We have an integrator who clears silt for a water company. The job is a row of flooded intake culverts and tanks. Divers do it now, which is slow and risky, and the intake has to be shut. They want a tracked underwater dredging robot that crawls along the bottom, takes up loose silt and sludge and pumps it ashore while somebody drives it from the bank. They will fit it to that site themselves and look after it with hand tools. I think we can sell about 60 a year, and it should cost us no more than €28,000 to build.

The tightest culvert is 1.2 m wide and 0.9 m high, the hatch is 2 m long, and their crane truck can take 550 kg at that reach. The water is up to 10 m deep and too dirty to see the machine from above. It should clear at least 850 mm in one pass, crawl at up to 15 m/min and be able to raise its front edge by 150 mm to get onto settled banks. The pump has to make 25 m of head and pass 38 mm solids. If the power is cut, everything stops and nothing drops.

The site supplies oil at 160 bar and 80 L/min, and 24 V with 140 W to spare. It all comes down one sleeved bundle, 84 mm across: three 29 mm hydraulic hoses, a 16 mm drain hose, a 12 mm cable and a 6 mm wire rope. That bundle will snag, so allow for 2.5 kN on it from behind, from the side or up the bank. Their slurry hose has a 3 inch cam coupling to EN 14420-7.

The designer's answer:

**What the site settles**

The bundle brings two pressure lines, one return and one drain. Tracks, lift and cutter each need lines of their own, so the valves must ride on the machine in a dry body. I share out the 80 L/min first: 50 for the slurry pump on its own feed, 17 for the cutter and 13 for the tracks.

I could leave the slurry pump ashore, but there it has at most one atmosphere to draw silt up the bank and through the hose. On the machine it pushes with its full 25 m of head, so it goes there.

For gathering, a suction nozzle 200 mm wide would need five strokes to clear 850 mm, and an arm to swing it. A hood across the full width, with an auger that brings silt to the middle, does it in one pass. The hood is 1,034 mm wide and its screen openings span 982 mm.

The body sits between the tracks. The track motors reach in to 197 mm from the centreline, while the body is 316 mm to a side, so they go behind its rear wall.

**Tracks**

I buy rubber tracks, 150 wide with 34 links of 72 mm. Over 828 mm between axles they give 0.25 m² of contact, or 17 kPa at the 420 kg I aim for. One sprocket turn moves 11 × 72 = 792 mm, so 19 rpm gives 15 m/min.

Dry, with friction of 0.6, the machine can pull 420 × 9.81 × 0.6 = 2.5 kN, the same as the snag load. That is 158 N m per sprocket on a 126 mm pitch radius. A 315 cm³ orbital motor is rated at 430 N m and takes 6 L/min at 19 rpm, so it drives the sprocket directly. The build price decides against a reducer. It also decides for frames welded from laser-cut S355 plate: at 60 a year a cast frame would carry large patterns.

**Getting silt to the middle**

An auger motor on the end of the hood would add about 138 mm, making 1,172 mm in a 1,200 mm culvert. I put it upright in the middle instead, over a pair of mitre gears in an oil-filled cast case. The price is a stretch of about 220 mm without flights. A paddle on each half throws the silt toward the suction throat, which lies under the case.

The 160 cm³ motor stalls at 300 N m. At the paddle's tip that is 300 / 0.075 = 4 kN, and the 15 × 38 mm S355 root sees 4,000 × 45 / 1,425 = 126 MPa. Each gear has two 8 × 7 keys, which bear at 119 MPa; one alone would see 238. The paddles pass 25 mm behind a screen with 20 mm squares. Flights are pressed from sheet, and the gear shafts are hardened and ground.

**Pump**

A 160 mm impeller at 2,720 rpm has a tip speed of 22.8 m/s. With a head coefficient of 0.5 that is 0.5 × 22.8² / 9.81 = 26 m. An 18 cm³ piston motor turns at that speed on 50 L/min and drives it directly at up to 43 N m.

Three open vanes, 42 mm deep, leave about 43 mm between them, and the volute stays 41 mm clear of the rim. Volute and bearing housing are sand-cast iron, because the curved passages need cores. Impeller and wear plate are cast 42CrMo4, hardened against sand. Two 0.5 mm shims come out as the vanes wear.

**Lifting the head**

Two arms pivot on the front wall. A cylinder below them could push, but it would lie in the mud, so I mount a 40/25 cylinder above each arm and let it pull. Head, pump and 30 kg of mud come to about 160 kg. With the auger axis at most 394 mm ahead of the pivot, that is 618 N m. The cylinders' lever is shortest at the bottom of travel, 73 mm; at 125 bar the pair still gives 2 × 9.57 kN × 0.073 m = 1,400 N m.

At 160 bar each cylinder pulls 12.3 kN. The 20 mm pin at the rod end then bends at 133 MPa. Pins are hardened 420 stainless in greased bronze bushes with lip seals. Each slips out by hand once a small keeper plate and the grease nipple are unscrewed, which suits an owner with hand tools. When the oil stops, the spools spring to centre and pilot check valves hold the head. They sit on the cylinders' barrels: if they were in the valve bank, a burst hose would drop the head on someone's hands. The lift's lines drain at centre, so that the check valves shut.

**A dry body that holds its tail down**

At 10 m the water presses with 0.1 MPa. The lid spans 487 mm; at 8 mm thick it sees about 0.3 × 0.1 × 487² / 8² = 111 MPa, and at 6 mm it would see 198, too near the yield of S235. The 5 mm floor gets help from the valve tray's feet and the cross members, which cut its longest span to about 250 mm. The lid closes on a nitrile gasket with 24 M8 bolts in blind threads. A float switch reports a leak, and a relief valve opens at 0.3 bar if a pipe bursts inside.

Pump and auger hang far forward while the hollow body floats up. I estimate 268 kg submerged, centred 113 mm behind the front axle: 268 × 9.81 × 0.113 = 297 N m to hold the tail down. That is why the rear wall is 16 mm thick and the tow bar is solid, 50 mm square. A pull of 2.5 kN up the bank acts at the shackle's bow, 399 mm behind the wall, and bends the bar at 48 MPa. The rope is shackled to a lug on its end; a rubber-lined clamp only steadies the hoses.

**Hoses, building and service**

Eight unions pass the rear wall and nine the front. The two large pump hoses loop over the head and keep a radius of 99 mm through the lift, against the 95 they need. The camera and one lamp look ahead, the other lamp astern; whether they show the driver the work in such dirty water is to be tested.

Body, track frames and head are welded and the pin holes reamed before painting. Wheels are filled with oil and shimmed into the frames, then the tracks are levered on. Valves and driver box go in through the deck. The auger slides into the hood as one unit, the pump is bolted on from below, and the head is pinned on before the hoses and the lid. The screen comes off with eight bolts and gives access to the gear oil plugs.

**Check against the brief**

The model doesn't have the track motors' brakes yet, and they hold up its release.

- Width: met, 1,065 mm over the side plates' screws.
- Length: met, about 1,735 mm over shackle and rope eye, and about 1,770 with the head up.
- Height: met, 750 mm over the hose loops, and about 770 with the head up. The bend of the site's slurry hose above its coupling may stand higher and is to be tested.
- Mass: 420 kg is the aim, but I estimate about 468 before the brakes. With 30 kg of mud that is 498, which leaves 52 of the crane's 550 kg for brakes, sling, trapped water and hanging hoses. That isn't shown to be enough: they must be added up before release, and the machine is to be weighed.
- Depth of 10 m: to be tested on the welded body.
- Clearing width: met, 982 mm through the screen and 898 mm over the flights. The tracks' outer 28 mm on each side still run on silt.
- Speed: met, 15 m/min takes 2 × 6 = 12 L/min before leakage, and the valves get 30.
- Front edge: met, it rises 205 mm at 25°.
- 25 m of head: to be tested.
- 38 mm solids: met in the pump by its clearances. The screen admits only what fits a 20 mm square. May larger stones stay on the bottom? If the buyer says no, the screen's openings and the paddles' gap must grow.
- Power cut: not met on a slope or if only the 24 V fails, otherwise to be tested. The track motors rely on closed valves. Orbital motors leak and would creep, so they need spring-applied brakes, which add mass and price. What opens the brakes has still to be worked out: a light pull may not build enough pressure in the motors' own lines, so it takes counterbalance valves on the motors or a release line through the rear wall. The slurry pump's feed has no valve on the machine, so the pump runs on if only the 24 V fails: that failure must also drop the shore station's contactor.
- Oil: flow met at 80 L/min with pump, auger and tracks running; lifting takes the share of the auger or track that then stands still. The pressure left after the site's hoses is to be tested.
- Electricity: met. The cabinet gives 26 V to cover losses in the cable, and the driver board allows only three coils at once: (3.3 + 1.0 + 0.2) A × 26 V = 117 W. With four it would be 5.6 × 26 = 146 W, so lifting on the move stops the auger.
- Snag load: met in tow bar, lug (2,500 × 51 / 1,350 = 94 MPa at its root), shackle (4.9 kN across) and rope, which breaks at 19 kN. The rear wall round the bar's foot and the welds are to be tested. This is strength only: under water, 297 / 1.075 = 276 N straight up at the shackle's bow already lifts the tail. Ballast can't hold 2,500 × 1.075 = 2,688 N m: may the tail lift in a snag, if nothing breaks? That is for the buyer to say.
- Slurry hose: met, the outlet is a 3 inch cam adapter.
- Hand tools: met for pins, screen and lid; the bearings of pump, wheels and mitre gears need a press, so the pump's bearing housing, the wheels and the gear case are stocked ready-built, as spares that bolt in.
- Build price: not costed; it must be, with the brakes, against the €28,000 before release. Direct-drive motors, bought tracks and welded plate serve it.

The weakest point is balance. In slurry of density 1.2, about 30 kg of net load at the raised lip lifts the tail. More weight at the tail, within what the crane can still take, has to be worked out before release. The screen also keeps the auger out of firm ground, so this is a machine for loose silt. The tracks have no recoil spring, the head has no height sensor, and the volute is a wearing part.

design.py (build123d, millimetres) builds the pieces and their assembly, and ends with product, the parts list, where each made piece names the folder of its shop programs. Its other words: bodies: what moves as one, the first standing still; joins: how the copies of a body hold; joints: a tree, each at 0 in the pose drawn; loops: pins that close a linkage; couples: gears, screws, belts and cables; rolls: how it runs on the floor; cables: drawn only; order: each copy with the way it comes from, and how far; show: about six seconds of the product at work; along: threaded on before the wire is fixed; yearly: how many are made in a year; spec: the ratings, loads, sizes and flows of such a product; drives: what moves each axis; tools: tool points with their payload; tolerances: datums, sizes and fits that matter, by piece. Part 1 of 5:

FILE: design.py
"""Tracked underwater dredging robot: two rubber tracks, a sealed body, and a lifting head with auger and slurry pump."""

import math

from build123d import *


SIDES = (-1, 1)  # right, left
UP = (Align.CENTER, Align.CENTER, Align.MIN)
DOWN = (Align.CENTER, Align.CENTER, Align.MAX)
LEAD, TIGHT, K6 = 0.5, 0.01, 0.005  # lead-in chamfer; a side, by which a seat grips a bearing's outer ring, and a turning shaft its inner ring
LIP_GRIP, RUNNER_GRIP = 0.4, 0.04  # a side, by which a seal's lip and a cassette seal's runner grip
PILOT_PLAY, RING_DEPTH = 0.015, 1.95  # a side: the least play of a pilot, which has H7/h7 on top of it; the groove of a 2.5 O-ring
PITCH = {3: 0.5, 4: 0.7, 6: 1, 8: 1.25, 10: 1.5, 12: 1.75, 16: 2}
CLEAR = {3: 3.4, 4: 4.5, 6: 6.6, 8: 9, 10: 11, 12: 13.5, 16: 17.5}
HEXAGON = {6: (10, 4, 5.2), 8: (13, 5.3, 6.8), 10: (16, 6.4, 8.4), 12: (18, 7.5, 10.8), 16: (24, 10, 14.8)}  # across flats, head, nut
WASHER, THICK_WASHER = {8: (8.4, 16, 1.6), 10: (10.5, 20, 2), 16: (17, 30, 3)}, (8.4, 23, 4)
CIRCLIP = {30: (28.6, 1.5), 40: (37.5, 1.75), 47: (49.5, 1.75), 62: (65, 2), 68: (71, 2.5)}  # DIN 471 and 472: groove, thickness
CIRCLIP_EARS = {30: (5, 3.5, 2, 4.2), 40: (6, 4.4, 2.5, 5.6), 47: (6.4, 4.4, 2.5, 7.3), 62: (7.3, 5.5, 2.5, 8.1), 68: (7.8, 6.1, 3, 9.6)}  # lug, back, hole, gap

# Tracks
AXLE_X, AXLE_Z, TRACK_Y = 414, 158, 444
TRACK_W, TRACK_PITCH, TRACK_LINKS = 150, 72, 34
TRACK_IN, TRACK_OUT, TRACK_RIB, TRACK_RIB_W = 116, 138, 144, 28
TRACK_R = (TRACK_LINKS * TRACK_PITCH - 4 * AXLE_X) / (2 * math.pi)
TEETH, SPROCKET_T, SPROCKET_TIP = 11, 20, 136
SPROCKET_BOLTS = [(45 * math.cos(a), 45 * math.sin(a)) for a in (math.radians(30 + 60 * k) for k in range(6))]
HUB_SPIGOT, HUB_FLANGE, HUB_FLANGE_T, HUB_BACK, HUB_FRONT = 60, 115, 12, -41, 14
ROLLER_D, ROLLER_HALF, ROLLER_X = 100, 40, (-216, 0, 216)
ROLLER_Z = AXLE_Z - TRACK_IN + ROLLER_D / 2
WHEEL_HALF, WHEEL_HUB, WHEEL_RIM, WHEEL_SEAT, WHEEL_FLOAT, HORN_GAP = 36, 62, 22, 22, 0.7, 28
AXLE_HALF, AXLE_COLLAR, AXLE_THREAD, AXLE_SHIM, SLEEVE_BORE, CASSETTE_W = 44, 8, 22, 1, 20.06, 10  # the shims are chosen to suit the welded frame
AXLE_PLUG, AXLE_PLUG_L, AXLE_OIL_END, AXLE_OIL_HOLE = 18, 8, -3, 3  # the wheels are filled with oil through their axles
CHEEK_GAP, INNER_T, OUTER_T, FORK_HALF = AXLE_HALF + AXLE_SHIM, 10, 6, 37.5
BEAM_HALF, BEAM_LOW, BEAM_HIGH, BEAM_TOP_T = 262, 73, 245, 6
SKID_HALF, SKID_RAMP, SKID_T, AXLE_RING = 220, 70, 10, 35
INNER_FACE = TRACK_Y - CHEEK_GAP - INNER_T
OUTER_FACE = TRACK_Y + CHEEK_GAP + OUTER_T
BULKHEAD_X, BULKHEAD_T, BRIDGE_X, BRIDGE_T, FORK_T, FORK_TAIL, ROD_L = 95, 10, 276, 15, 6, 270, 220
CROSS_X, CROSS_Z, CROSS_W, CROSS_H, CROSS_WALL, CROSS_FLANGE_T = (-212, 212), 160, 80, 60, 5, 10
CROSS_BOLTS = [(x, z) for x in (-62, 62) for z in (-22, 22)]
FRAME_BOLTS = [(c + x, CROSS_Z + z) for c in CROSS_X for x, z in CROSS_BOLTS]
PLATE_X, PLATE_Z, PLATE_R, PLATE_T, PLATE_LIP, POST_L = 418, 164, 102, 3, 22, 30
PLATE_SCREWS = [(x, z) for x in (-242, 242) for z in (-63, 63)]
PLATE_POSTS = [(x, PLATE_Z + z) for x, z in PLATE_SCREWS]
CHEVRON_TIPS, CHEVRON_L, CHEVRON_HALF, CHEVRON_NOTCH = (312, 431), 92, 46, 35

# Orbital motors: SAE A flange, pilot 82.5, two bolts 106.4 apart
ORBIT_PILOT, ORBIT_BOLTS, ORBIT_FLANGE, ORBIT_PORTS, ORBIT_PORT_X = 82.5, 106.4, 16, (-42, -72), 58
TRACK_MOTOR_L, TRACK_SHAFT, TRACK_SHAFT_L = 186, 32, 66
AUGER_MOTOR_L, AUGER_MOTOR_SHAFT_L = 132, 54
SPLINE_D, SPLINE_ROOT, SPLINE_W, SPLINE_BORE, SPLINES = 25.3, 21.4, 6.25, 21.8, 6  # SAE 6B, 1 inch
MOTOR_KEY, PUMP_KEY_Z = (8, 32, 4), 27  # DIN 6885: width, length, depth in the shaft

# Body
HULL_T, HULL_HALF, FLOOR_Z, BILGE_Y, BILGE_Z, SHOULDER_Z, SHOULDER = 5, 316, CROSS_Z + CROSS_H / 2, 285, 235, 464, 33
HULL_BEND = 8
REAR_X, REAR_T, FRONT_X, FRONT_T, FRONT_LEAN = -246, 16, 346, 6, 20  # the rear wall carries the eyes and the tow bar, and balances the head under water
DOUBLER_KNEE, DOUBLER_LOW, DOUBLER_Y = 335, 290, 277
DECK_Z, DECK_T, DECK_HALF, DECK_W = 500, 16, 279.4, 36
GASKET_T, GASKET_SET, LID_T, LID_THREAD = 3, 2.4, 8, 10
LID_Z = DECK_Z + GASKET_SET + LID_T
LID_MID, LID_PITCH_X, LID_PITCH_Y = 38, 92, 88
LID_BOLTS = [(LID_MID + i * LID_PITCH_X, j * LID_PITCH_Y) for i in range(-3, 4) for j in range(-3, 4) if 3 in (abs(i), abs(j))]
NAME_PLATE, NAME_AT = (270, 176, 1), (23, 368)
REAR_EYE, REAR_EYE_TURN, EYE_D, EYE_SHANK = (280, 466), 8, 10, 17
EYE_BOSS, EYE_BOSS_L, EYE_BOSS_OUT, EYE_THREAD = 25, 30, 3, 20
TETHER_D, TETHER_X, TETHER_Z = 84, -590, 385
SADDLE_W, SADDLE_T, SADDLE_BOLT, SADDLE_THREAD, CAP_H, CLAMP_CHEEK_T = 140, 25, 60, 18, 58, 4
TOW_Z, TOW_SIDE, TOW_L = 275, 50, REAR_X - REAR_T - TETHER_X + 20
CLAMP_BORE, CLAMP_MOUTH, LINER_D, LINER_T = 100, 90, 104, 20  # the clamp squeezes its liner onto the hoses, between two shoulders
TOW_LUG_W, TOW_LUG_T, TOW_LUG_R, TOW_LUG_OUT = 36, 15, 17, 22  # the tether's wire rope is shackled to a lug on the tow bar's end
SHACKLE_D, SHACKLE_BOLT, SHACKLE_BOLT_L, SHACKLE_EYE, SHACKLE_JAW, SHACKLE_BOW, SHACKLE_L = 10, 12, 56, 26, 17, 26, 42  # the length counts from the bolt's middle
ROPE_D, THIMBLE_R, THIMBLE_W, THIMBLE_L, FERRULE_D, FERRULE_L = 6, 9, 8, 34, 13, 27
PUMP_HOSE, HOSE, LIFT_HOSE, PIPE, BIG_PIPE, CORD, TETHER_CORD, PROBE_LEAD = 29, 19, 16, 12, 22, 10, 12, 5
LINER_WAYS = {"pump feed": (PUMP_HOSE, 27, 47), "return": (PUMP_HOSE, 27, 133), "supply": (PUMP_HOSE, 27, 270), "drain": (LIFT_HOSE, 34, 342), "cable": (TETHER_CORD, 34, 198)}  # diameter, radius, angle
TRAY_X, TRAY_L, TRAY_HALF, TRAY_Z, TRAY_T = 50, 260, 272, 270, 5
BANK_Y, BANK_L, BANK_W, BANK_H, BANK_ROW = 40, 100, 330, 80, 30
BANK_BOLTS = [(x, y) for x in (-35, 35) for y in (-176, 176)]
BANK_COILS = (-105, -35, 35, 105)
BANK_REAR = {"left A": (140, 180), "left B": (90, 180), "supply": (20, 212), "return": (-46, 195), "right B": (-102, 200), "right A": (-146, 200)}  # y and the elbow's turn; 22 or more between nuts, for the spanner
BANK_FRONT = {"left up": (144, 0), "left down": (100, 0), "auger B": (56, 0), "auger A": (12, 0), "pump return": (-44, -30), "right down": (-100, -25), "right up": (-144, -20)}
BOX_Y, BOX_L, BOX_W, BOX_H, BOX_WALL, BOX_RIM, BOX_CORNER = -198, 200, 98, 78, 3, 6, 17  # all its screws lie under the deck's opening
BOX_GASKET_T, BOX_GASKET_SET, BOX_STOP_D, BOX_LID_T = 3, 2, 8, 3  # the lid is screwed down on four stops
BOARD_L, BOARD_W, BOARD_T, BOARD_Z = 140, 84, 1.6, 10
BOARD_HOLES = [(x, y) for x in (-65, 0, 65) for y in (-37, 37)]
BOX_FEET = [(x, y) for x in (-108, 108) for y in (-34, 34)]
BOX_POSTS = [(x, y) for x in (-92, 92) for y in (-40, 40)]
BOX_COILS, BOX_ENDS, PLUG_IN, PLUG_H = (-45, -15, 15, 45), (-10, 12), 6, 14  # the plugs' places along the board's edges, their distance from them, and where their leads end
CORD_GLAND, COIL_GLAND, COIL_LEAD, COIL_WAY = 16, 25, 4, 3.5  # each end of the box has two glands for cords, and one with four ways for the coils' leads
CORD_GLAND_Y, CORD_GLAND_Z, COIL_GLAND_Z = 15.5, 22, 53
BOX_GLAND = {CORD_GLAND: (19, 22, 12, 22, 5), COIL_GLAND: (30, 29, 12, 32, 6)}  # across flats, height, thread; the lock nut's flats and height

PROBE_AT, PROBE_THREAD, DRAIN_AT, DRAIN_D = (-95, 215), 20, (0, 208), 16  # float switch, and the plug for draining and for the leak test
TRAY_THREADS = (([(x, BOX_Y + y) for x, y in BOX_FEET], 4, 0.7), ([PROBE_AT], PROBE_THREAD, 1.5))

# Ways through the walls, (y, z); 24 degree cone unions to ISO 8434-1
SMALL, LARGE, GLAND = 18, 30, 20
UNION = {SMALL: (1.5, 24, 8, 12, 40, 6), LARGE: (2, 36, 10, 15, 46, 8)}  # pitch, across flats, hexagon, stub, shank, lock nut; at the rear wall 6 and 7 of thread stay free between the nuts
HOSE_END = {SMALL: (22, 10, 11, 38, 21, 15), LARGE: (36, 13, 13, 50, 34, 26)}  # across flats, thread, neck, length, ferrule, bend
COUPLING = {SMALL: (28, 50), LARGE: (42, 78)}
SEAL_T, GLAND_SEAL_T, GLAND_SEAL_SET = 2, 1.5, 1.2
SOCKET_TOP, SOCKET_THREAD, SOCKET_GRIP, SOCKET_SHANK, PLUG_TOP = 28, 24, 14, 24, 70  # the tether's connector
REAR_LARGE = {"pump feed": (38, 426), "return": (-38, 426), "supply": (0, 335)}  # nearly in line with the tether's clamp, for their bends
REAR_SMALL = {"drain": (205, 440), "left B": (125, 410), "left A": (170, 390), "right B": (-125, 410), "right A": (-170, 390)}
REAR_SOCKET, REAR_RELIEF = (-190, 450), (-85, 462)
FRONT_LARGE = {"pump feed": (-142, 442), "pump return": (-115, 368)}
FRONT_SMALL = {"drain": (-100, 310), "auger B": (115, 400), "auger A": (78, 370), "left up": (192, 415), "left down": (192, 365), "right up": (-192, 415), "right down": (-192, 365)}
ELBOW_TURNS = {"track": 52, "down": -28, "up": 148, "auger": 100, "feed": 55, "return": 33, "drain": 58, "front drain": 13}  # each hose leaves into free room, over the whole lift
FRONT_GLANDS = {"lamp": (-70, 405), "camera": (165, 450)}

# Lamps and camera
PEDESTAL, PEDESTAL_WALL, PEDESTAL_HOLE, DISC_D, DISC_T = (50, 30, 80), 3, 10, 80, 8
LAMP_AT, LAMP_TURN, LAMP_TILT = ((276, -210), (-189, -5)), (0, 180), (2, -10)
LAMP_D, LAMP_WINDOW, LAMP_HALF, LAMP_RISE = 136, 98, 58, 78
CAMERA_D, CAMERA_WINDOW, CAMERA_HALF, CAMERA_RISE, CAMERA_AT = 82, 54, 29, 52, (26, 145)
STIRRUP_T, STIRRUP_W, STIRRUP_BEND = 4, 22, 8

# Lift
PIVOT, CYLINDER_PIN, ROD_PIN, LIFT_RANGE = (504, 351), (450, 448), (810, 355), (-7, 25)  # the range is what the cylinders' stroke gives
ARM_Y, ARM_T, BRACKET_OFF, ARM_OFF, PIN_D, BUSH_D = 253, 8, 17, 27, 20, 32
ARM_GRIP, BRACKET_GRIP, BUSH_HALF = 2 * ARM_OFF + ARM_T, 2 * BRACKET_OFF + ARM_T, ARM_OFF - ARM_T / 2 - 1
PIN_HEAD_D, PIN_HEAD, PIN_TIP, PIN_SHANK, BUSH_BORE, BUSH_GRIP = 28, 4, 10, PIN_D - 0.04, PIN_D + 0.04, 0.025  # a bush's bore closes by up to 0.05 as it is pressed in
PIN_SEAL_D, PIN_SEAL_W, BARREL_EYE_W, ROD_EYE_W = 26, 4, 25, 2 * ARM_OFF - ARM_T - 1  # the cylinders' eyes are bored through for bushes and seals
EYE_BUSH_HALF = BARREL_EYE_W / 2 - PIN_SEAL_W
GREASE_WAY, GREASE_HOLE, GREASE_THREAD, GREASE_GROOVE = 4, 3, 8, (3, 0.8)
KEEPER_L, KEEPER_W, KEEPER_T, KEEPER_EDGE, KEEPER_PLAY, KEEPER_FLOAT = 38, 20, 4, 7, 0.1, 0.6  # a plate that lies in a slot of the pin's inboard end
KEEPER_BOLTS, KEEPER_TURNS = [(18, -10), (18, 10)], {PIVOT: -15, ROD_PIN: 190, CYLINDER_PIN: 165}
ARM_SPACER, BRACKET_SPACER = (590, 340, 40, 8), (458, 374, 24, 10)  # x, z, length, slope
ARM_EYE, ARM_WAIST, ARM_HEEL_Z, ARM_SLOT, ARM_SLOT_AT = 27, (660, 352), 226, (96, 28), (683, 308)
CYLINDER_L = math.dist(CYLINDER_PIN, ROD_PIN)
CYLINDER_DIP = math.degrees(math.atan2(CYLINDER_PIN[1] - ROD_PIN[1], ROD_PIN[0] - CYLINDER_PIN[0]))
CYLINDER_PORTS, CYLINDER_PORT_Z, BARREL_END, ROD_SLEEVE = (48, 168), 47, 203, 249
STROKE, STROKE_IN, PISTON = 50, 40.5, (92, 120)

# Hood; the head's own sizes count from the auger's axis, square to the hood's top
AUGER_X, AUGER_Z, HEAD_TILT = 869, 203, 3.5
HOOD_TOP, HOOD_T, HOOD_HALF, END_T, END_THREAD = 111, 5, 505, 12, 12
HOOD_BACK_X, HOOD_KNEE_Z, HOOD_CORNER, HOOD_SWEEP = 755, 140, 12, 230
SCREEN_TOP_X, SCREEN_KNEE, SCREEN_TIP, SCREEN_T, SCREEN_SWEEP = 989, (971, 181), (912, 3), 3, 100
SCREEN_HOLE, SCREEN_COLUMNS, SCREEN_PITCH = 20, 27, 37
SCREEN_UPPER, SCREEN_LOWER = (34, 77, 120), (35, 78, 121, 164)  # rows, from the top edge and from the lip
RAIL_W, RAIL_T, RAIL_DROP, RAIL_SCREWS, MID_SCREW = 20, 10, 7.3, (-495, 0, 495), 160
HOOD_EYE = (-80, 486)
FRAME_REAR, FRAME_FRONT, FRAME_HALF, FRAME_H, FRAME_T = -32, 58, 212, 46, 6
FRAME_TOP = HOOD_TOP + FRAME_H
MOUNT_L, MOUNT_W, MOUNT_TOP, MOUNT_GAP = 98, 138, FRAME_TOP + 12, 2  # the auger motor's mount stands on the gear case, clear of hood and frame
MOUNT_SPIGOT, MOUNT_RING, MOUNT_BORE, MOUNT_ROOM, MOUNT_PILOT, MOUNT_STUD, MOUNT_THREAD = 12, 6, 46, 70, 8, 120, 24
END_BOLTS, END_SIDE, END_FLANGE, END_MIDDLE, END_SEAT, END_RING, END_TURN = 92, 117, 16, 19, 72, 46.1, 9.5  # UCF207

# Auger and its gearbox
AUGER_D, AUGER_PITCH, FLIGHT_T, FLIGHT_Y, FLIGHT_START, FLIGHT_BORE = 180, 150, 5, 112, 70, 60.4
FLIGHT_ANGLE, FLIGHT_STEP, FLIGHT_COUNT = 269, 270, 3  # a root gap is left between the sections, for their butt welds
PADDLE_R, PADDLE_W, PADDLE_T, PADDLE_Y = 75, 38, 15, 119  # their tips pass 25 from screen and hood, more than a stone that the screen lets in
TUBE_D, TUBE_WALL, TUBE_FROM, TUBE_TO, PLUG_L = 60, 5, 140, 450, 25
AUGER_HUB_Y, CROSS_BOLT_Y, SHAFT_HALF, SHAFT_D, SHAFT_END_D, SHAFT_COLLAR, JOURNAL_D, JOURNAL_END = 95, 114, 132, 30, 28, 35, 35, 502
CROSS_BOLT_D, HUB_FLAT, AUGER_HUB_BORE = 10.2, (3, 24), SHAFT_END_D + 0.1
KEY, SOCKET_DEPTH, SOCKET_KEYWAY = (8, 36, 4), 42, 36  # DIN 6885: width, length, depth in the shaft
GEAR_MODULE, GEAR_TEETH, GEAR_FACE, GEAR_BACK, GEAR_FRONT, GEAR_WEB, GEAR_HUB, GEAR_NOSE = 5, 18, 20, 60, 22, 32, 44, 40
CASE_D, CASE_HALF, CASE_BORE, CASE_LAND, CASE_TOP, CASE_FLANGE = 128, 64, 100, 11, HOOD_TOP - HOOD_T, (96, 196, 16)
CASE_BOLTS = [(u, y) for u in (-10, 36) for y in (-84, 84)]
COVER_T, COVER_END, COVER_SPIGOT, COVER_RING, COVER_THREAD = 10, 93, 10, CASE_HALF - 4.7, 13
GEAR_SHIM, CROSS_FLOAT = (50, 61.8, 1), 0.1  # DIN 988; the packs at the bearings' outer rings set each gear's mounting distance, and the shafts' end play
COVER_SHOULDER, COVER_LIP, COVER_MOUTH = GEAR_BACK + 16 + GEAR_SHIM[2] + CROSS_FLOAT / 2, COVER_END - 2, 43
COVER_CLIP = COVER_LIP - CASSETTE_W - CIRCLIP[47][1] - 0.1  # the seal is shut in between the cover's lip and a circlip
CASE_TOWER_R, CASE_FILLER_Z = 62, 26  # filled to the filler's edge, 0.5 L of gear oil; the air above takes up its swelling
KEY_TURNS = (0, 180)  # two keys to each gear
COVER_SCREWS = [(57 * math.cos(k * math.pi / 3), 57 * math.sin(k * math.pi / 3)) for k in range(6)]
PINION_END, PINION_TOP, PINION_SEAT, SOCKET_D, PINION_TURN = 18.3, 150, 84, 40, 180 / GEAR_TEETH
CASE_SHOULDER, CASE_CLIP = GEAR_BACK - GEAR_SHIM[2], PINION_SEAT + GEAR_SHIM[2]

# Pump; its sizes count from the middle of the volute, along its axis
PUMP_AT, PUMP_TILT = (622, -15, 282), 20
SCROLL_AT, SCROLL_R, SCROLL_HALF, SCROLL_WALL = (-4, 2), 134, 40, 8  # 40 stay clear all round the impeller
RING_D, RING_HALF, REGISTER, PUMP_CIRCLE, RING_THREAD, RING_SEAL = 214, 44, 178, 98, 12, 37
OUTLET_AT, OUTLET_D, OUTLET_TOP, OUTLET_SOCKET, OUTLET_DEPTH, OUTLET_BORE, ELBOW_D = (47, 153), 100, 62, 84, 26, 72, 90
HORN_FROM, HORN_D, CHANNEL_HALF = (-45, 72), 84, 26
LUG_R, LUG_ANGLES, LUG_HOLE = 146, (165, -50), 9  # lugs that hold the volute on the mill
PUMP_BOLT_ANGLES, SEAT_BOLT_ANGLES = range(30, 390, 60), (52, 128, 232, 308)
IMPELLER_D, VANES, VANE_T, VANE_LOW, SHROUD_Z, SHROUD_T, IMPELLER_BORE = 160, 3, 8, -25, 17, 8, 20
BACK_VANES, BACK_VANE_T, IMPELLER_BACK, IMPELLER_BOSS = 6, 7, 29, 54  # the back vanes take the pressure off the shroud and the seal
WEAR_SHIMS, WEAR_SHIM_T = 2, 0.5  # taken out, one at a time, as the vanes wear
WEAR_T, INLET_D, SEAT_T, SEAT_REAR, SEAT_HALF = 8, 100, 12, -92, 100
SEAT_LOW = -RING_HALF - WEAR_T - SEAT_T
DUCT_HALF, DUCT_T, DUCT_REAR, DUCT_Z, DUCT_SLOPE, THROAT_TOP = 55, 5, -62, 46, 14, 135
HOUSING_FLANGE_T, COLUMN_D, PAD, PAD_LOW, PAD_TOP = 9, 90, 104, 182, 210
MOTOR_PILOT, MOTOR_CIRCLE, MOTOR_FLANGE_T, MOTOR_THREAD = 80, 50, 16, 17  # ISO 3019-2
MOTOR_KNEE, MOTOR_BEND, MOTOR_BARREL = 52, 25, 92
LOWER_BEARING, UPPER_BEARING, PUMP_SHAFT_TOP, FACE_SEAL, LIP_SEAL = 91, 146, 198, (33, 50, 58), 81
OIL_R, OIL_LOW, OIL_TOP, OIL_PLUG_Z, OIL_BOSS, OIL_ANGLES = 55, 62, 78, 72, 85, (45, 225)  # the face seal's oil chamber, with filler and drain
VENT_D, VENT_IN, VENT_OUT = 5, (30, 46), (86, 59)  # lets the air out from under the face seal
BELLOWS, SEAT_CUP, MOTOR_RING = (24.1, 28.5, 20), (36, 40.6), PAD_TOP - 4.5
PUMP_MOTOR_SHAFT, PUMP_SHAFT_END, IMPELLER_THREAD, IMPELLER_KEY, IMPELLER_KEY_Z, IMPELLER_NOSE = 25, -1, 20, (6, 25, 3.5), 14, -2
HOUSING_SPIGOT, HOUSING_PILOT, PUMP_SOCKET, WEAR_SPIGOT, WEAR_RING_DEPTH = REGISTER - 0.1, MOTOR_PILOT + 0.04, PUMP_MOTOR_SHAFT + 0.04, REGISTER - 0.3, 1.85
ADAPTER_D, ADAPTER_LOW, ADAPTER_TOP, ADAPTER_GROOVE = 91.5, -25, 52, (24, 40)
ADAPTER_COLLAR, ADAPTER_COLLAR_H, ADAPTER_FIT = 98, 11, 0.09
HANDLE_WIRE, HANDLE_EYE, HANDLE_R, HANDLE_DROP, HANDLE_Z, HANDLE_THREAD = 6, 9, 30, 48, 193, 12


# ---- places ----
def along(a, b, distance):
    """The point that lies so far from a toward b."""
    return tuple(p + (q - p) * distance / math.dist(a, b) for p, q in zip(a, b))


def polar(radius, angle):
    return radius * math.cos(math.radians(angle)), radius * math.sin(math.radians(angle))


def outboard(side, x, y, z):
    """Its z points away from the robot's middle."""
    return Pos(x, side * y, z) * Rot(-90 * side, 0, 0)


def upright(y, thickness):
    """For a plate that is drawn in side view."""
    return Pos(0, y + thickness / 2, 0) * Rot(90, 0, 0)


def athwart(x, y=0, z=0):
    """For a plate that is drawn as seen from ahead."""
    return Location(Plane((x, y, z), x_dir=(0, 1, 0), z_dir=(1, 0, 0)))


def side_view(place, u, w):
    point = (place * Pos(u, 0, w)).position
    return point.X, point.Z


def front_x(z, out=0):
    return FRONT_X + (SHOULDER_Z - z) * math.tan(math.radians(FRONT_LEAN)) + out / math.cos(math.radians(FRONT_LEAN))


def front_v(z):
    return (z - SHOULDER_Z) / math.cos(math.radians(FRONT_LEAN))


def hood_top(x):
    tilt = math.radians(HEAD_TILT)
    return x, AUGER_Z + HOOD_TOP / math.cos(tilt) + (x - AUGER_X) * math.tan(tilt)


def facet(a, b):
    """On the screen's outside at a: y runs toward b, z points outward."""
    way = Vector(b[0] - a[0], 0, b[1] - a[1]).normalized()
    across = Vector(0, math.copysign(1, way.Z), 0)
    return Location(Plane((a[0], 0, a[1]), x_dir=across, z_dir=across.cross(way)))


def facet_point(place, run, out):
    point = (place * Pos(0, run, out)).position
    return point.X, point.Z


MOUNT_BOLTS = [(0, s * ORBIT_BOLTS / 2) for s in SIDES]
MOTOR_BOLTS = [polar(MOTOR_CIRCLE, a) for a in range(45, 360, 90)]
PUMP_BOLTS, SEAT_BOLTS = ([polar(PUMP_CIRCLE, a) for a in angles] for angles in (PUMP_BOLT_ANGLES, SEAT_BOLT_ANGLES))
LUGS = [(SCROLL_AT[0] + x, SCROLL_AT[1] + y) for x, y in (polar(LUG_R, a) for a in LUG_ANGLES)]
FLIP = Rot(180, 0, 0)
ENDS = (Location(), FLIP)
FRONT = Pos(FRONT_X, 0, SHOULDER_Z) * Rot(0, -FRONT_LEAN, 0) * athwart(0)
HEAD = Pos(AUGER_X, 0, AUGER_Z) * Rot(0, -HEAD_TILT, 0)
PUMP = Pos(*PUMP_AT) * Rot(0, -PUMP_TILT, 0)
MOTOR_HEAD = Pos(0, 0, MOTOR_KNEE) * Rot(MOTOR_BEND, 0, 0) * Pos(0, 0, MOTOR_BARREL)
MOTOR_PORTS = [MOTOR_HEAD * Pos(u, 0, 20) for u in (-22, 22)]
MOTOR_DRAIN = MOTOR_HEAD * Rot(0, 0, 90) * Pos(59, 0, -50) * Rot(0, 90, 0)
MOTOR_EYE = MOTOR_HEAD * Rot(0, 0, 45) * Pos(50, 0, -72) * Rot(0, 90, 0)
HULL_LINE = [(HULL_HALF - SHOULDER, SHOULDER_Z + SHOULDER), (HULL_HALF, SHOULDER_Z), (HULL_HALF, BILGE_Z), (BILGE_Y, FLOOR_Z)]
SCREEN_TOP = hood_top(SCREEN_TOP_X)
UPPER, LOWER = facet(SCREEN_TOP, SCREEN_KNEE), facet(SCREEN_TIP, SCREEN_KNEE)
HOOD_FRONT = facet_point(UPPER, 0.2, -SCREEN_T - 0.1)
HOOD_KNEE = (HOOD_BACK_X, HOOD_KNEE_Z)
HOOD_LIP = facet_point(LOWER, 0, -SCREEN_T - RAIL_T)
HOOD_SLOPE = math.atan2(HOOD_KNEE_Z - HOOD_LIP[1], HOOD_LIP[0] - HOOD_BACK_X)
SWEEP_AT = (HOOD_BACK_X + HOOD_SWEEP, HOOD_KNEE_Z + HOOD_SWEEP * math.tan((math.pi / 2 - HOOD_SLOPE) / 2))
SCREEN_SCREWS = [*(UPPER * Pos(y, RAIL_DROP + RAIL_W / 2) for y in RAIL_SCREWS), *(LOWER * Pos(y, RAIL_W / 2) for y in RAIL_SCREWS),
                 *(LOWER * Pos(s * (HOOD_HALF + END_T / 2), MID_SCREW) for s in SIDES)]


def hood_back(z, out=0):
    """The point of the hood's back at that height, on its sweep or the flat below; out moves it off the sheet."""
    tangent = SWEEP_AT[1] - HOOD_SWEEP * math.cos(HOOD_SLOPE)
    dip, run = math.asin((SWEEP_AT[1] - max(z, tangent)) / HOOD_SWEEP), max(tangent - z, 0)
    return SWEEP_AT[0] - (HOOD_SWEEP + out) * math.cos(dip) + run / math.tan(HOOD_SLOPE), z - out * math.sin(dip)


SEAT_FRONT = (HOOD_BACK_X - PUMP_AT[0] + SEAT_LOW * math.sin(math.radians(PUMP_TILT))) / math.cos(math.radians(PUMP_TILT))
DUCT_HEAD, DUCT_TOE = side_view(PUMP, DUCT_REAR, SEAT_LOW), tuple(a + b for a, b in zip(hood_back(DUCT_Z), polar(DUCT_T, -90 - DUCT_SLOPE)))
DUCT_HEEL = (DUCT_HEAD[0] + 42, DUCT_TOE[1] + (DUCT_TOE[0] - DUCT_HEAD[0] - 42) * math.tan(math.radians(DUCT_SLOPE)))


# ---- sketches that many pieces share ----
def outline(*corners):
    """A closed outline; a third number rounds that corner."""
    with BuildSketch(mode=Mode.PRIVATE) as sketch:
        with BuildLine():
            Polyline(*[c[:2] for c in corners], close=True)
        make_face()
        for c in corners:
            if len(c) > 2:
                fillet(sketch.vertices().sort_by_distance((*c[:2], 0))[0], c[2])
    face = sketch.face()
    return face if face.normal_at().Z > 0 else -face


def half_section(*corners):
    """Half of a turned piece, as (radius, z); a third number chamfers that corner."""
    points = []
    for before, c, after in zip(corners[-1:] + corners[:-1], corners, corners[1:] + corners[:1]):
        points += [along(c[:2], before[:2], c[2]), along(c[:2], after[:2], c[2])] if len(c) > 2 else [c]
    return Plane.XZ * outline(*points)


def folded(thickness, *corners):
    """The section of a bent sheet: its outside runs through the corners, its metal lies to their left; a third number is the outer radius."""
    left = [Vector(a[1] - b[1], b[0] - a[0]).normalized() for a, b in zip(corners, corners[1:])]
    inner = []
    for c, m, n in zip(corners, left[:1] + left, left + left[-1:]):
        point = Vector(*c[:2]) + (m + n) * (thickness / (1 + m.dot(n)))
        inner.append((point.X, point.Y, *(r - math.copysign(thickness, m.cross(n).Z) for r in c[2:])))
    return outline(*corners, *inner[::-1])


def mirrored(corners):
    """A right half and its mirror image."""
    return [*corners, *((-c[0], *c[1:]) for c in corners[::-1])]


def ring(bore, outside, width, z=0):
    with BuildPart() as part:
        with Locations((0, 0, z)):
            Cylinder(outside / 2, width, align=UP)
            Cylinder(bore / 2, width, align=UP, mode=Mode.SUBTRACT)
    return part.part


def hexagon(flats, low, high):
    """A hexagon with chamfered corners."""
    corner, edge = flats / math.sqrt(3), 0.046 * flats
    with BuildPart(mode=Mode.PRIVATE) as part:
        with BuildSketch(Plane.XY.offset(low)):
            RegularPolygon(corner, 6)
        extrude(amount=high - low)
        revolve(half_section((0, low), (flats / 2 - 0.1, low), (corner + 0.1, low + edge), (corner + 0.1, high - edge), (flats / 2 - 0.1, high), (0, high)), Axis.Z, mode=Mode.INTERSECT)
    return part.part


def key_seat(shaft, z, width, length, depth):
    """The pocket of a DIN 6885 key, on the +x side of a shaft."""
    with BuildPart(mode=Mode.PRIVATE) as seat:
        with BuildSketch(Plane.YZ.offset(shaft / 2 - depth)):
            with Locations((0, z)):
                SlotOverall(length, width, rotation=90)
        extrude(amount=2 * depth)
    return seat.part


def keyway(width, reach, low, high):
    return Pos(reach / 2, 0, low) * Solid.make_box(reach, width, high - low, Plane((-reach / 2, -width / 2, 0)))


def mouth(d, size=2 * LEAD):
    """What the chamfer takes from a bore that opens upward at z = 0."""
    return Solid.make_cone(d / 2 + size, d / 2, size, Plane((0, 0, 0), z_dir=(0, 0, -1)))


def bore_groove(d, z, tight=0):
    """The corners of a circlip's groove in a bore, going down to its seat at z."""
    groove, t = CIRCLIP[d]
    return (d / 2 - tight, z + t + 0.1), (groove / 2, z + t + 0.1), (groove / 2, z), (d / 2 - tight, z)


def ring_groove(r, z, depth=RING_DEPTH):
    """The corners of an O-ring's groove for a cord of 2.5, going up: in a spigot, or with a negative depth in a bore."""
    return (r, z - 1.7), (r - depth, z - 1.7), (r - depth, z + 1.7), (r, z + 1.7)


# ---- track units ----
def link_place(run):
    """On the track's pitch line, so far from its rearmost point; z points outward."""
    bend, straight = math.pi * TRACK_R, 2 * AXLE_X
    half, run = divmod((run + bend / 2) % (2 * (bend + straight)), bend + straight)
    turn, on = math.degrees(min(run, bend) / TRACK_R), max(run - bend, 0)
    return Rot(0, 180 * half, 0) * Pos(on - AXLE_X, 0, 0) * Rot(0, 180 + turn, 0) * Pos(0, 0, TRACK_R - (0.6 if run < bend else 0))


def make_track():
    root, crown = TRACK_OUT - TRACK_R - 5, AXLE_Z - TRACK_R
    with BuildPart(mode=Mode.PRIVATE) as lug:
        base = outline((-15, 13), (15, 13), (30, 38), (27, TRACK_W / 2 - 1), (-27, TRACK_W / 2 - 1), (-30, 38))
        top = outline((-7, 17), (7, 17), (16, 38), (13, TRACK_W / 2 - 7), (-13, TRACK_W / 2 - 7), (-16, 38))
        loft([Pos(0, 0, root) * base, Pos(0, 0, crown) * top], ruled=True)
        loft([Pos(0, 16, root) * outline(*mirrored([(21, -9), (21, 9)])), Pos(0, 16, crown - 7) * outline(*mirrored([(17, -6), (17, 6)]))], ruled=True)  # a step toward the middle rib
    with BuildPart(mode=Mode.PRIVATE) as horn:
        loft([Pos(0, 20, -7) * outline(*mirrored([(13, -7), (13, 7)])), Pos(0, 20, -27) * outline(*mirrored([(6, -4), (6, 4)]))], ruled=True)
    with BuildPart() as track:
        with BuildSketch(Plane.XZ):
            SlotCenterToCenter(2 * AXLE_X, 2 * TRACK_OUT)
            SlotCenterToCenter(2 * AXLE_X, 2 * TRACK_IN, mode=Mode.SUBTRACT)
        extrude(amount=TRACK_W / 2, both=True)
        with BuildSketch(Plane.XZ):
            SlotCenterToCenter(2 * AXLE_X, 2 * TRACK_RIB)
            SlotCenterToCenter(2 * AXLE_X, 2 * TRACK_R, mode=Mode.SUBTRACT)
        extrude(amount=TRACK_RIB_W / 2, both=True)
        links = [k * TRACK_PITCH for k in range(TRACK_LINKS)]
        add([link_place(run + s * TRACK_PITCH / 4) * Rot(0, 0, 90 - 90 * s) * lug.part for run in links for s in SIDES]
            + [link_place(run + TRACK_PITCH / 2) * Rot(0, 0, turn) * horn.part for run in links for turn in (0, 180)])
        with Locations(*[link_place(run) * Pos(0, 0, TRACK_OUT + 1 - TRACK_R) for run in links]):  # the sprocket's teeth enter pockets between the cores
            Box(40, 24, 40, align=DOWN, mode=Mode.SUBTRACT)
    return track.part


def make_inner_cheek():
    with BuildPart() as cheek:
        with BuildSketch():
            add(outline((-BEAM_HALF, BEAM_LOW, 30), (BEAM_HALF, BEAM_LOW, 30), (AXLE_X + 36, AXLE_Z - 36, 25), (AXLE_X + 36, AXLE_Z + 36, 25), (BEAM_HALF, BEAM_HIGH, 30),
                        (-BEAM_HALF, BEAM_HIGH, 30), (-AXLE_X - 74, AXLE_Z + 70, 60), (-AXLE_X - 74, AXLE_Z - 70, 60)))
            with Locations((-AXLE_X, AXLE_Z)):
                Circle(ORBIT_PILOT / 2 + 0.25, mode=Mode.SUBTRACT)
                with GridLocations(ORBIT_BOLTS, 0, 2, 1):
                    Circle(CLEAR[12] / 2, mode=Mode.SUBTRACT)
            with Locations(*[(x, ROLLER_Z) for x in ROLLER_X]):
                Circle(CLEAR[10] / 2, mode=Mode.SUBTRACT)
            with Locations((AXLE_X - 10, AXLE_Z)):
                SlotCenterToCenter(44, CLEAR[10], mode=Mode.SUBTRACT)
            with Locations(*FRAME_BOLTS):
                Circle(5, mode=Mode.SUBTRACT)  # M10
            with Locations((0, AXLE_Z + 8)):  # lets the mud out
                RectangleRounded(150, 76, 20, mode=Mode.SUBTRACT)
        extrude(amount=INNER_T)
    return cheek.part


def make_outer_cheek():
    with BuildPart() as cheek:
        with BuildSketch():
            add(outline((-BEAM_HALF, BEAM_LOW, 6), (BEAM_HALF, BEAM_LOW, 30), (AXLE_X + 36, AXLE_Z - 36, 25), (AXLE_X + 36, AXLE_Z + 36, 25), (BEAM_HALF, BEAM_HIGH, 30), (-BEAM_HALF, BEAM_HIGH, 6)))
            with Locations(*[(x, ROLLER_Z) for x in ROLLER_X]):
                Circle(CLEAR[10] / 2, mode=Mode.SUBTRACT)
            with Locations((AXLE_X - 10, AXLE_Z)):
                SlotCenterToCenter(44, CLEAR[10], mode=Mode.SUBTRACT)
            with Locations(*[(BULKHEAD_X + BULKHEAD_T / 2 + s * 31, AXLE_Z) for s in SIDES]):  # a window for the spanner square in front of each tension nut
                RectangleRounded(48, 90, 8, mode=Mode.SUBTRACT)
            with Locations((-110, AXLE_Z + 8)):  # lets the mud out
                RectangleRounded(190, 76, 20, mode=Mode.SUBTRACT)
            with Locations(*PLATE_POSTS):
                Circle(3, mode=Mode.SUBTRACT)  # M6
        extrude(amount=OUTER_T)
    return cheek.part


def make_beam_top():
    with BuildPart() as top:
        Box(2 * BEAM_HALF - 16, 2 * CHEEK_GAP, BEAM_TOP_T, align=UP)
    return top.part


def make_track_skid():
    """It carries the track's upper run, between the guide horns."""
    low, high = BEAM_HIGH - BEAM_TOP_T, AXLE_Z + TRACK_IN - 1
    with BuildPart() as skid:
        with BuildSketch():
            add(outline(*mirrored([(SKID_HALF, low), (SKID_HALF, low + 10), (SKID_HALF - SKID_RAMP, high, 100)])))
        extrude(amount=SKID_T)
    return skid.part


def make_tension_plate():
    with BuildPart() as plate:
        with BuildSketch():
            add(outline(*mirrored([(CHEEK_GAP, -40), (CHEEK_GAP, BEAM_HIGH - 2 * BEAM_TOP_T - AXLE_Z)])))
            Circle(CLEAR[16] / 2, mode=Mode.SUBTRACT)
        extrude(amount=BULKHEAD_T)
    return plate.part


def make_fork_leg():
    with BuildPart() as leg:
        with BuildSketch():
            add(outline((FORK_TAIL - AXLE_X, -22), (20, -22, 4), (20, 22, 4), (FORK_TAIL - AXLE_X, 22)))
            with Locations((20 + 0.2, 0)):  # it pushes on the axle's sleeve
                SlotCenterToCenter(40, 25.4, mode=Mode.SUBTRACT)
        extrude(amount=FORK_T)
    return leg.part


def make_fork_bridge():
    with BuildPart() as bridge:
        with BuildSketch():
            Rectangle(2 * FORK_HALF, 44)
            Circle(8, mode=Mode.SUBTRACT)  # M16
        extrude(amount=BRIDGE_T)
    return bridge.part


def wheel_bore(half):
    """Two 6204 bearings, with end play between a lip and a circlip, and a cassette seal at each end."""
    r = 47 / 2 - TIGHT
    return (r, half, LEAD), *bore_groove(47, WHEEL_SEAT + WHEEL_FLOAT, TIGHT), (r, -WHEEL_SEAT), (20.5, -WHEEL_SEAT), (20.5, -WHEEL_SEAT - 2.5), (r, -WHEEL_SEAT - 2.5), (r, -half, LEAD)


def make_roller():
    """Its two rims run on the rubber, either side of the track's guide horns."""
    half = [(ROLLER_D / 2, ROLLER_HALF, 1), (ROLLER_D / 2, HORN_GAP, 1), (WHEEL_HUB / 2, HORN_GAP)]
    with BuildPart() as roller:
        revolve(half_section(*wheel_bore(ROLLER_HALF), *[(r, -z, *c) for r, z, *c in half], *half[::-1]), Axis.Z)
    return roller.part


IDLER_WEB = [(WHEEL_HUB / 2 + 4, WHEEL_HALF), (WHEEL_HUB / 2 + 6, 12), (WHEEL_HUB / 2 + 12, 6), (TRACK_IN - 24, 6), (TRACK_IN - 19, WHEEL_RIM / 2)]


def make_idler():
    half = [*IDLER_WEB, (TRACK_IN, WHEEL_RIM / 2)]
    with BuildPart() as idler:
        revolve(half_section(*wheel_bore(WHEEL_HALF), *[(r, -z) for r, z in half], *half[::-1]), Axis.Z)
    return idler.part


def make_wheel_axle():
    """M10 in each end; behind the outer one, an M8 x 1 plug shuts the oil way."""
    floor, plugged = AXLE_HALF - AXLE_THREAD, AXLE_PLUG - AXLE_PLUG_L - 2
    half = [(5, floor), (5, AXLE_HALF), (10, AXLE_HALF, LEAD), *ring_groove(10, AXLE_RING)[::-1], (10, AXLE_COLLAR), (12.5, AXLE_COLLAR)]
    with BuildPart() as axle:
        revolve(half_section((0, AXLE_OIL_END), (3.5, AXLE_OIL_END), (3.5, plugged), (4, plugged), (4, floor), *half, *[(r, -z, *c) for r, z, *c in half[::-1]], (0, -floor)), Axis.Z)
        Cylinder(AXLE_OIL_HOLE / 2, 13, rotation=(0, 90, 0), align=UP, mode=Mode.SUBTRACT)
    return axle.part


def make_seal_sleeve():
    length = AXLE_HALF - WHEEL_SEAT
    with BuildPart() as sleeve:
        revolve(half_section((SLEEVE_BORE / 2, 0, LEAD), (12.5, 0, LEAD), (12.5, length, LEAD), (SLEEVE_BORE / 2, length, LEAD)), Axis.Z)
    return sleeve.part


def make_sprocket():
    with BuildPart() as sprocket:
        with BuildSketch():
            Circle(TRACK_IN)
            with PolarLocations(0, TEETH, start_angle=180):
                add(outline((TRACK_IN - 6, -17), (TRACK_IN + 4, -16), (SPROCKET_TIP, -7, 4), (SPROCKET_TIP, 7, 4), (TRACK_IN + 4, 16), (TRACK_IN - 6, 17)))
            Circle(HUB_SPIGOT / 2 + 0.2, mode=Mode.SUBTRACT)
            with Locations(*SPROCKET_BOLTS):
                Circle(CLEAR[10] / 2, mode=Mode.SUBTRACT)
        extrude(amount=SPROCKET_T)
    return sprocket.part


def make_sprocket_hub():
    face, bore = -SPROCKET_T / 2, TRACK_SHAFT / 2 + PILOT_PLAY
    with BuildPart() as hub:
        revolve(half_section((bore, HUB_BACK, LEAD), (HUB_SPIGOT / 2, HUB_BACK, 1), (HUB_SPIGOT / 2, face - HUB_FLANGE_T), (HUB_FLANGE / 2, face - HUB_FLANGE_T, 1), (HUB_FLANGE / 2, face, 1),
                             (HUB_SPIGOT / 2, face), (HUB_SPIGOT / 2, HUB_FRONT, 1), (bore, HUB_FRONT, LEAD)), Axis.Z)
        add(keyway(10, TRACK_SHAFT / 2 + 3.3, HUB_BACK, HUB_FRONT), mode=Mode.SUBTRACT)
        with Locations(*[(x, y, face) for x, y in SPROCKET_BOLTS]):
            Cylinder(5, HUB_FLANGE_T, align=DOWN, mode=Mode.SUBTRACT)  # M10
    return hub.part


def make_side_plate():
    with BuildPart() as plate:
        with BuildSketch():
            SlotCenterToCenter(2 * PLATE_X, 2 * PLATE_R)
            for s in SIDES:
                for tip in CHEVRON_TIPS:
                    add(outline((s * tip, 0), (s * (tip - CHEVRON_L), CHEVRON_HALF), (s * (tip - CHEVRON_NOTCH), 0), (s * (tip - CHEVRON_L), -CHEVRON_HALF)), mode=Mode.SUBTRACT)
            with Locations(*PLATE_SCREWS):
                Circle(CLEAR[6] / 2, mode=Mode.SUBTRACT)
            with Locations((0, PLATE_R)):  # a relief at each end of the lip
                Rectangle(2 * PLATE_X, 6 * PLATE_T, mode=Mode.SUBTRACT)
        extrude(amount=PLATE_T)
        extrude(Plane.YZ * folded(PLATE_T, (PLATE_R, PLATE_T - PLATE_LIP), (PLATE_R, PLATE_T, 2 * PLATE_T), (PLATE_R - 4 * PLATE_T, PLATE_T)), PLATE_X - PLATE_T, both=True)
    return plate.part


def make_cross_member():
    with BuildPart() as tube:
        with BuildSketch():
            RectangleRounded(CROSS_W, CROSS_H, 2 * CROSS_WALL)
            RectangleRounded(CROSS_W - 2 * CROSS_WALL, CROSS_H - 2 * CROSS_WALL, CROSS_WALL, mode=Mode.SUBTRACT)
        extrude(amount=INNER_FACE - CROSS_FLANGE_T, both=True)
    return tube.part


def make_cross_flange():
    with BuildPart() as flange:
        with BuildSketch():
            RectangleRounded(160, 80, 10)
            with Locations(*CROSS_BOLTS):
                Circle(CLEAR[10] / 2, mode=Mode.SUBTRACT)
        extrude(amount=CROSS_FLANGE_T)
    return flange.part


# ---- body ----
def make_hull():
    corners = mirrored([HULL_LINE[0], *((*c, HULL_BEND + HULL_T) for c in HULL_LINE[1:])])[::-1]
    with BuildPart(mode=Mode.PRIVATE) as blank:
        extrude(Plane.YZ.offset(REAR_X) * folded(HULL_T, *corners), 800, dir=(1, 0, 0))
        split(bisect_by=Plane(FRONT), keep=Keep.BOTTOM)
    # the sloping edge is cut square to the sheet: the shoulders meet the front wall with their outside, the rest with its inside
    middle = Vector(0, 0, (FLOOR_Z + DECK_Z) / 2)
    skins = [f for f in blank.faces() if abs(f.normal_at().X) < 0.01 and f.center().Z < DECK_Z - 8]
    skins = [f for f in skins if (f.normal_at().dot(f.center() - middle) > 0) == (f.center().Z > SHOULDER_Z - 8)]
    with BuildPart() as hull:
        thicken(skins, -HULL_T)
    return hull.part


def wall_outline(height):
    """The hull's section, with each z turned into a height on the wall."""
    top, *rest = HULL_LINE
    return outline(*mirrored([(top[0] - DECK_Z + top[1], height(DECK_Z)), *((y, height(z), HULL_BEND + HULL_T) for y, z in rest)]))


def front_holes():
    ways = ((FRONT_LARGE, LARGE), (FRONT_SMALL, SMALL), (FRONT_GLANDS, GLAND))
    return [Pos(y, front_v(z)) * Face(Wire.make_circle(d / 2 + 0.25)) for places, d in ways for y, z in places.values()]


def make_front_wall():
    with BuildPart() as wall:
        with BuildSketch():
            add(wall_outline(front_v))
            add(front_holes(), mode=Mode.SUBTRACT)
        extrude(amount=FRONT_T)
    return wall.part


def make_doubler():
    edge = HULL_HALF - 5
    with BuildPart() as plate:
        with BuildSketch():
            add(outline(*mirrored([(DOUBLER_Y + 2, front_v(DECK_Z - 6)), (edge, front_v(SHOULDER_Z - 2), 6), (edge, front_v(DOUBLER_KNEE), 6), (DOUBLER_Y, front_v(DOUBLER_LOW - 6), 6)])))
            add(front_holes(), mode=Mode.SUBTRACT)
        extrude(amount=FRONT_T)
    return plate.part


def make_rear_wall():
    with BuildPart() as wall:
        with BuildSketch():
            add(wall_outline(float))
            for places, d in ((REAR_LARGE.values(), LARGE), (REAR_SMALL.values(), SMALL), ([REAR_SOCKET, REAR_RELIEF], GLAND)):
                with Locations(*places):
                    Circle(d / 2 + 0.25, mode=Mode.SUBTRACT)
            with Locations(*mirrored([REAR_EYE])):
                Circle(EYE_BOSS / 2, mode=Mode.SUBTRACT)
            with Locations(DRAIN_AT):
                Circle(DRAIN_D / 2, mode=Mode.SUBTRACT)  # M16 x 1.5
        extrude(amount=REAR_T)
    return wall.part

def deck_opening():
    return Pos(LID_MID, 0) * outline(*[(i * (3 * LID_PITCH_X - 20), j * (DECK_HALF - DECK_W), 20) for i, j in ((1, 1), (-1, 1), (-1, -1), (1, -1))])


def lid_outline():
    rear, front = REAR_X - REAR_T + 3, front_x(DECK_Z) - 1
    return outline((rear, -DECK_HALF + 1, 6), (front, -DECK_HALF + 1, 6), (front, DECK_HALF - 1, 6), (rear, DECK_HALF - 1, 6))


def make_deck_ring():
    with BuildPart() as deck:
        with BuildSketch():
            add(outline((REAR_X, -DECK_HALF), (front_x(DECK_Z), -DECK_HALF), (front_x(DECK_Z), DECK_HALF), (REAR_X, DECK_HALF)))
            add(deck_opening(), mode=Mode.SUBTRACT)
        extrude(amount=-DECK_T)
        with Locations(*LID_BOLTS):
            Cylinder(4, LID_THREAD, align=DOWN, mode=Mode.SUBTRACT)  # M8, blind to keep the water out
    return deck.part


def make_lid_gasket():
    with BuildPart() as gasket:
        with BuildSketch():
            add(lid_outline())
            add(deck_opening(), mode=Mode.SUBTRACT)
            with Locations(*LID_BOLTS):
                Circle(CLEAR[8] / 2, mode=Mode.SUBTRACT)
        extrude(amount=GASKET_T)
    return gasket.part


def make_lid():
    with BuildPart() as lid:
        with BuildSketch():
            add(lid_outline())
            with Locations(*LID_BOLTS):
                Circle(5, mode=Mode.SUBTRACT)
        extrude(amount=LID_T)
    return lid.part


def make_name_plate():
    with BuildPart() as plate:
        with BuildSketch():
            RectangleRounded(*NAME_PLATE[:2], 2)
        extrude(amount=NAME_PLATE[2])
    return plate.part


def make_tow_bar():
    with BuildPart() as bar:
        with BuildSketch():
            RectangleRounded(TOW_SIDE, TOW_SIDE, 2)
        extrude(amount=TOW_L)
    return bar.part


def make_tow_lug():
    """It lies flat, so that the shackle swings to either side."""
    with BuildPart() as lug:
        with BuildSketch():
            add(outline((-TOW_LUG_OUT, -TOW_LUG_W / 2), (TOW_LUG_R, -TOW_LUG_W / 2, TOW_LUG_R), (TOW_LUG_R, TOW_LUG_W / 2, TOW_LUG_R), (-TOW_LUG_OUT, TOW_LUG_W / 2)))
            Circle(CLEAR[SHACKLE_BOLT] / 2, mode=Mode.SUBTRACT)
        extrude(amount=TOW_LUG_T / 2, both=True)
    return lug.part


def make_eye_boss():
    """Welded through the rear wall or the hood; blind, to keep the water out."""
    r = EYE_BOSS / 2 - 0.1
    with BuildPart() as boss:
        revolve(half_section((0, -EYE_BOSS_L), (r, -EYE_BOSS_L, 1), (r, 0, LEAD), (EYE_D / 2, 0), (EYE_D / 2, -EYE_THREAD), (0, -EYE_THREAD)), Axis.Z)  # M10
    return boss.part


SADDLE_SCREWS = [Pos(s * SADDLE_BOLT, 0) * Rot(-90, 0, 0) for s in SIDES]


def make_tether_saddle():
    foot = TOW_Z + TOW_SIDE / 2 - TETHER_Z
    with BuildPart() as saddle:
        with BuildSketch():
            add(outline(*mirrored([(SADDLE_W / 2, 0), (SADDLE_W / 2, foot + 18, 10), (TOW_SIDE / 2, foot)])))
            Circle(CLAMP_BORE / 2, mode=Mode.SUBTRACT)
        extrude(amount=SADDLE_T / 2, both=True)
        with Locations(*SADDLE_SCREWS):
            Cylinder(4, SADDLE_THREAD, align=DOWN, mode=Mode.SUBTRACT)  # M8
    return saddle.part


def make_tether_cap():
    with BuildPart() as cap:
        with BuildSketch():
            add(outline(*mirrored([(SADDLE_W / 2, 0), (SADDLE_W / 2, CAP_H, 3)])))
            Circle(CLAMP_BORE / 2, mode=Mode.SUBTRACT)
        extrude(amount=SADDLE_T / 2, both=True)
        with Locations(*SADDLE_SCREWS):
            Cylinder(CLEAR[8] / 2, CAP_H, align=UP, mode=Mode.SUBTRACT)
    return cap.part


def make_clamp_cheek():
    """One on each face of saddle and cap; they keep the liner in."""
    with BuildPart() as cheek:
        with BuildSketch():
            add(outline(*mirrored([(SADDLE_W / 2, 0), (SADDLE_W / 2, CAP_H, 3)])))
            Circle(CLAMP_MOUTH / 2, mode=Mode.SUBTRACT)
        extrude(amount=CLAMP_CHEEK_T)
    return cheek.part


def make_tether_liner():
    """Each hose is pushed in through its slit."""
    with BuildPart() as liner:
        with BuildSketch():
            Circle(LINER_D / 2)
            for d, radius, angle in LINER_WAYS.values():
                with Locations(Rot(0, 0, angle) * Pos(radius, 0)):
                    Circle(d / 2, mode=Mode.SUBTRACT)
                    Rectangle(LINER_D / 2, 1, align=(Align.MIN, Align.CENTER), mode=Mode.SUBTRACT)
        extrude(amount=LINER_T / 2, both=True)
    return liner.part


def make_tray():
    low, half = FLOOR_Z + HULL_T - TRAY_Z, TRAY_L / 2
    with BuildPart() as tray:
        extrude(Plane.XZ * folded(TRAY_T, (half, low), (half, 0, 11), (-half, 0, 11), (-half, low)), TRAY_HALF, both=True)
        for places, d, _ in TRAY_THREADS:
            with Locations(*places):
                Cylinder(d / 2, TRAY_T, align=DOWN, mode=Mode.SUBTRACT)  # tapped
        with Locations((0, BANK_Y)), Locations(*BANK_BOLTS):
            Cylinder(CLEAR[8] / 2, TRAY_T, align=DOWN, mode=Mode.SUBTRACT)
    return tray.part


def box_opening(wall):
    """The corners stay solid, for the lid's inserts."""
    x, y, u, v = BOX_L / 2 - wall, BOX_W / 2 - wall, BOX_L / 2 - BOX_CORNER, BOX_W / 2 - BOX_CORNER
    return outline(*mirrored([(u, -y, 2), (u, -v, 6), (x, -v, 2), (x, v, 2), (u, v, 6), (u, y, 2)]))


def box_way(side, y, z):
    """On an end wall's outside; z points out of the box."""
    return Pos(side * BOX_L / 2, y, z) * Rot(0, 90 * side, 0) * Rot(0, 0, 90)


BOX_WAYS = {CORD_GLAND: [box_way(s, t * CORD_GLAND_Y, CORD_GLAND_Z) for s in SIDES for t in SIDES], COIL_GLAND: [box_way(s, 0, COIL_GLAND_Z) for s in SIDES]}


def make_driver_box():
    with BuildPart() as box:
        with BuildSketch():
            RectangleRounded(BOX_L, BOX_W, 6)
        extrude(amount=BOX_H)
        extrude(Pos(0, 0, BOX_H) * box_opening(BOX_RIM), -BOX_WALL, mode=Mode.SUBTRACT)
        extrude(Pos(0, 0, BOX_WALL) * box_opening(BOX_WALL), BOX_H - 2 * BOX_WALL, mode=Mode.SUBTRACT)
        with BuildSketch():
            with Locations(*[(x - math.copysign(2, x), y) for x, y in BOX_FEET]):
                RectangleRounded(20, 16, 3)
            with Locations(*BOX_FEET):
                Circle(CLEAR[4] / 2, mode=Mode.SUBTRACT)
        extrude(amount=4)
        for places, top, d, deep in ((BOARD_HOLES, BOARD_Z, 9, 6), (BOX_POSTS, BOX_H + BOX_GASKET_SET, BOX_STOP_D, 7)):
            with Locations(*places):
                Cylinder(d / 2, top, align=UP)
            with Locations(*[(x, y, top) for x, y in places]):
                Cylinder(2, deep, align=DOWN, mode=Mode.SUBTRACT)  # for M3 inserts
        for size, places in BOX_WAYS.items():
            with Locations(*places):
                Cylinder(size / 2 + 0.25, BOX_WALL, align=DOWN, mode=Mode.SUBTRACT)
    return box.part
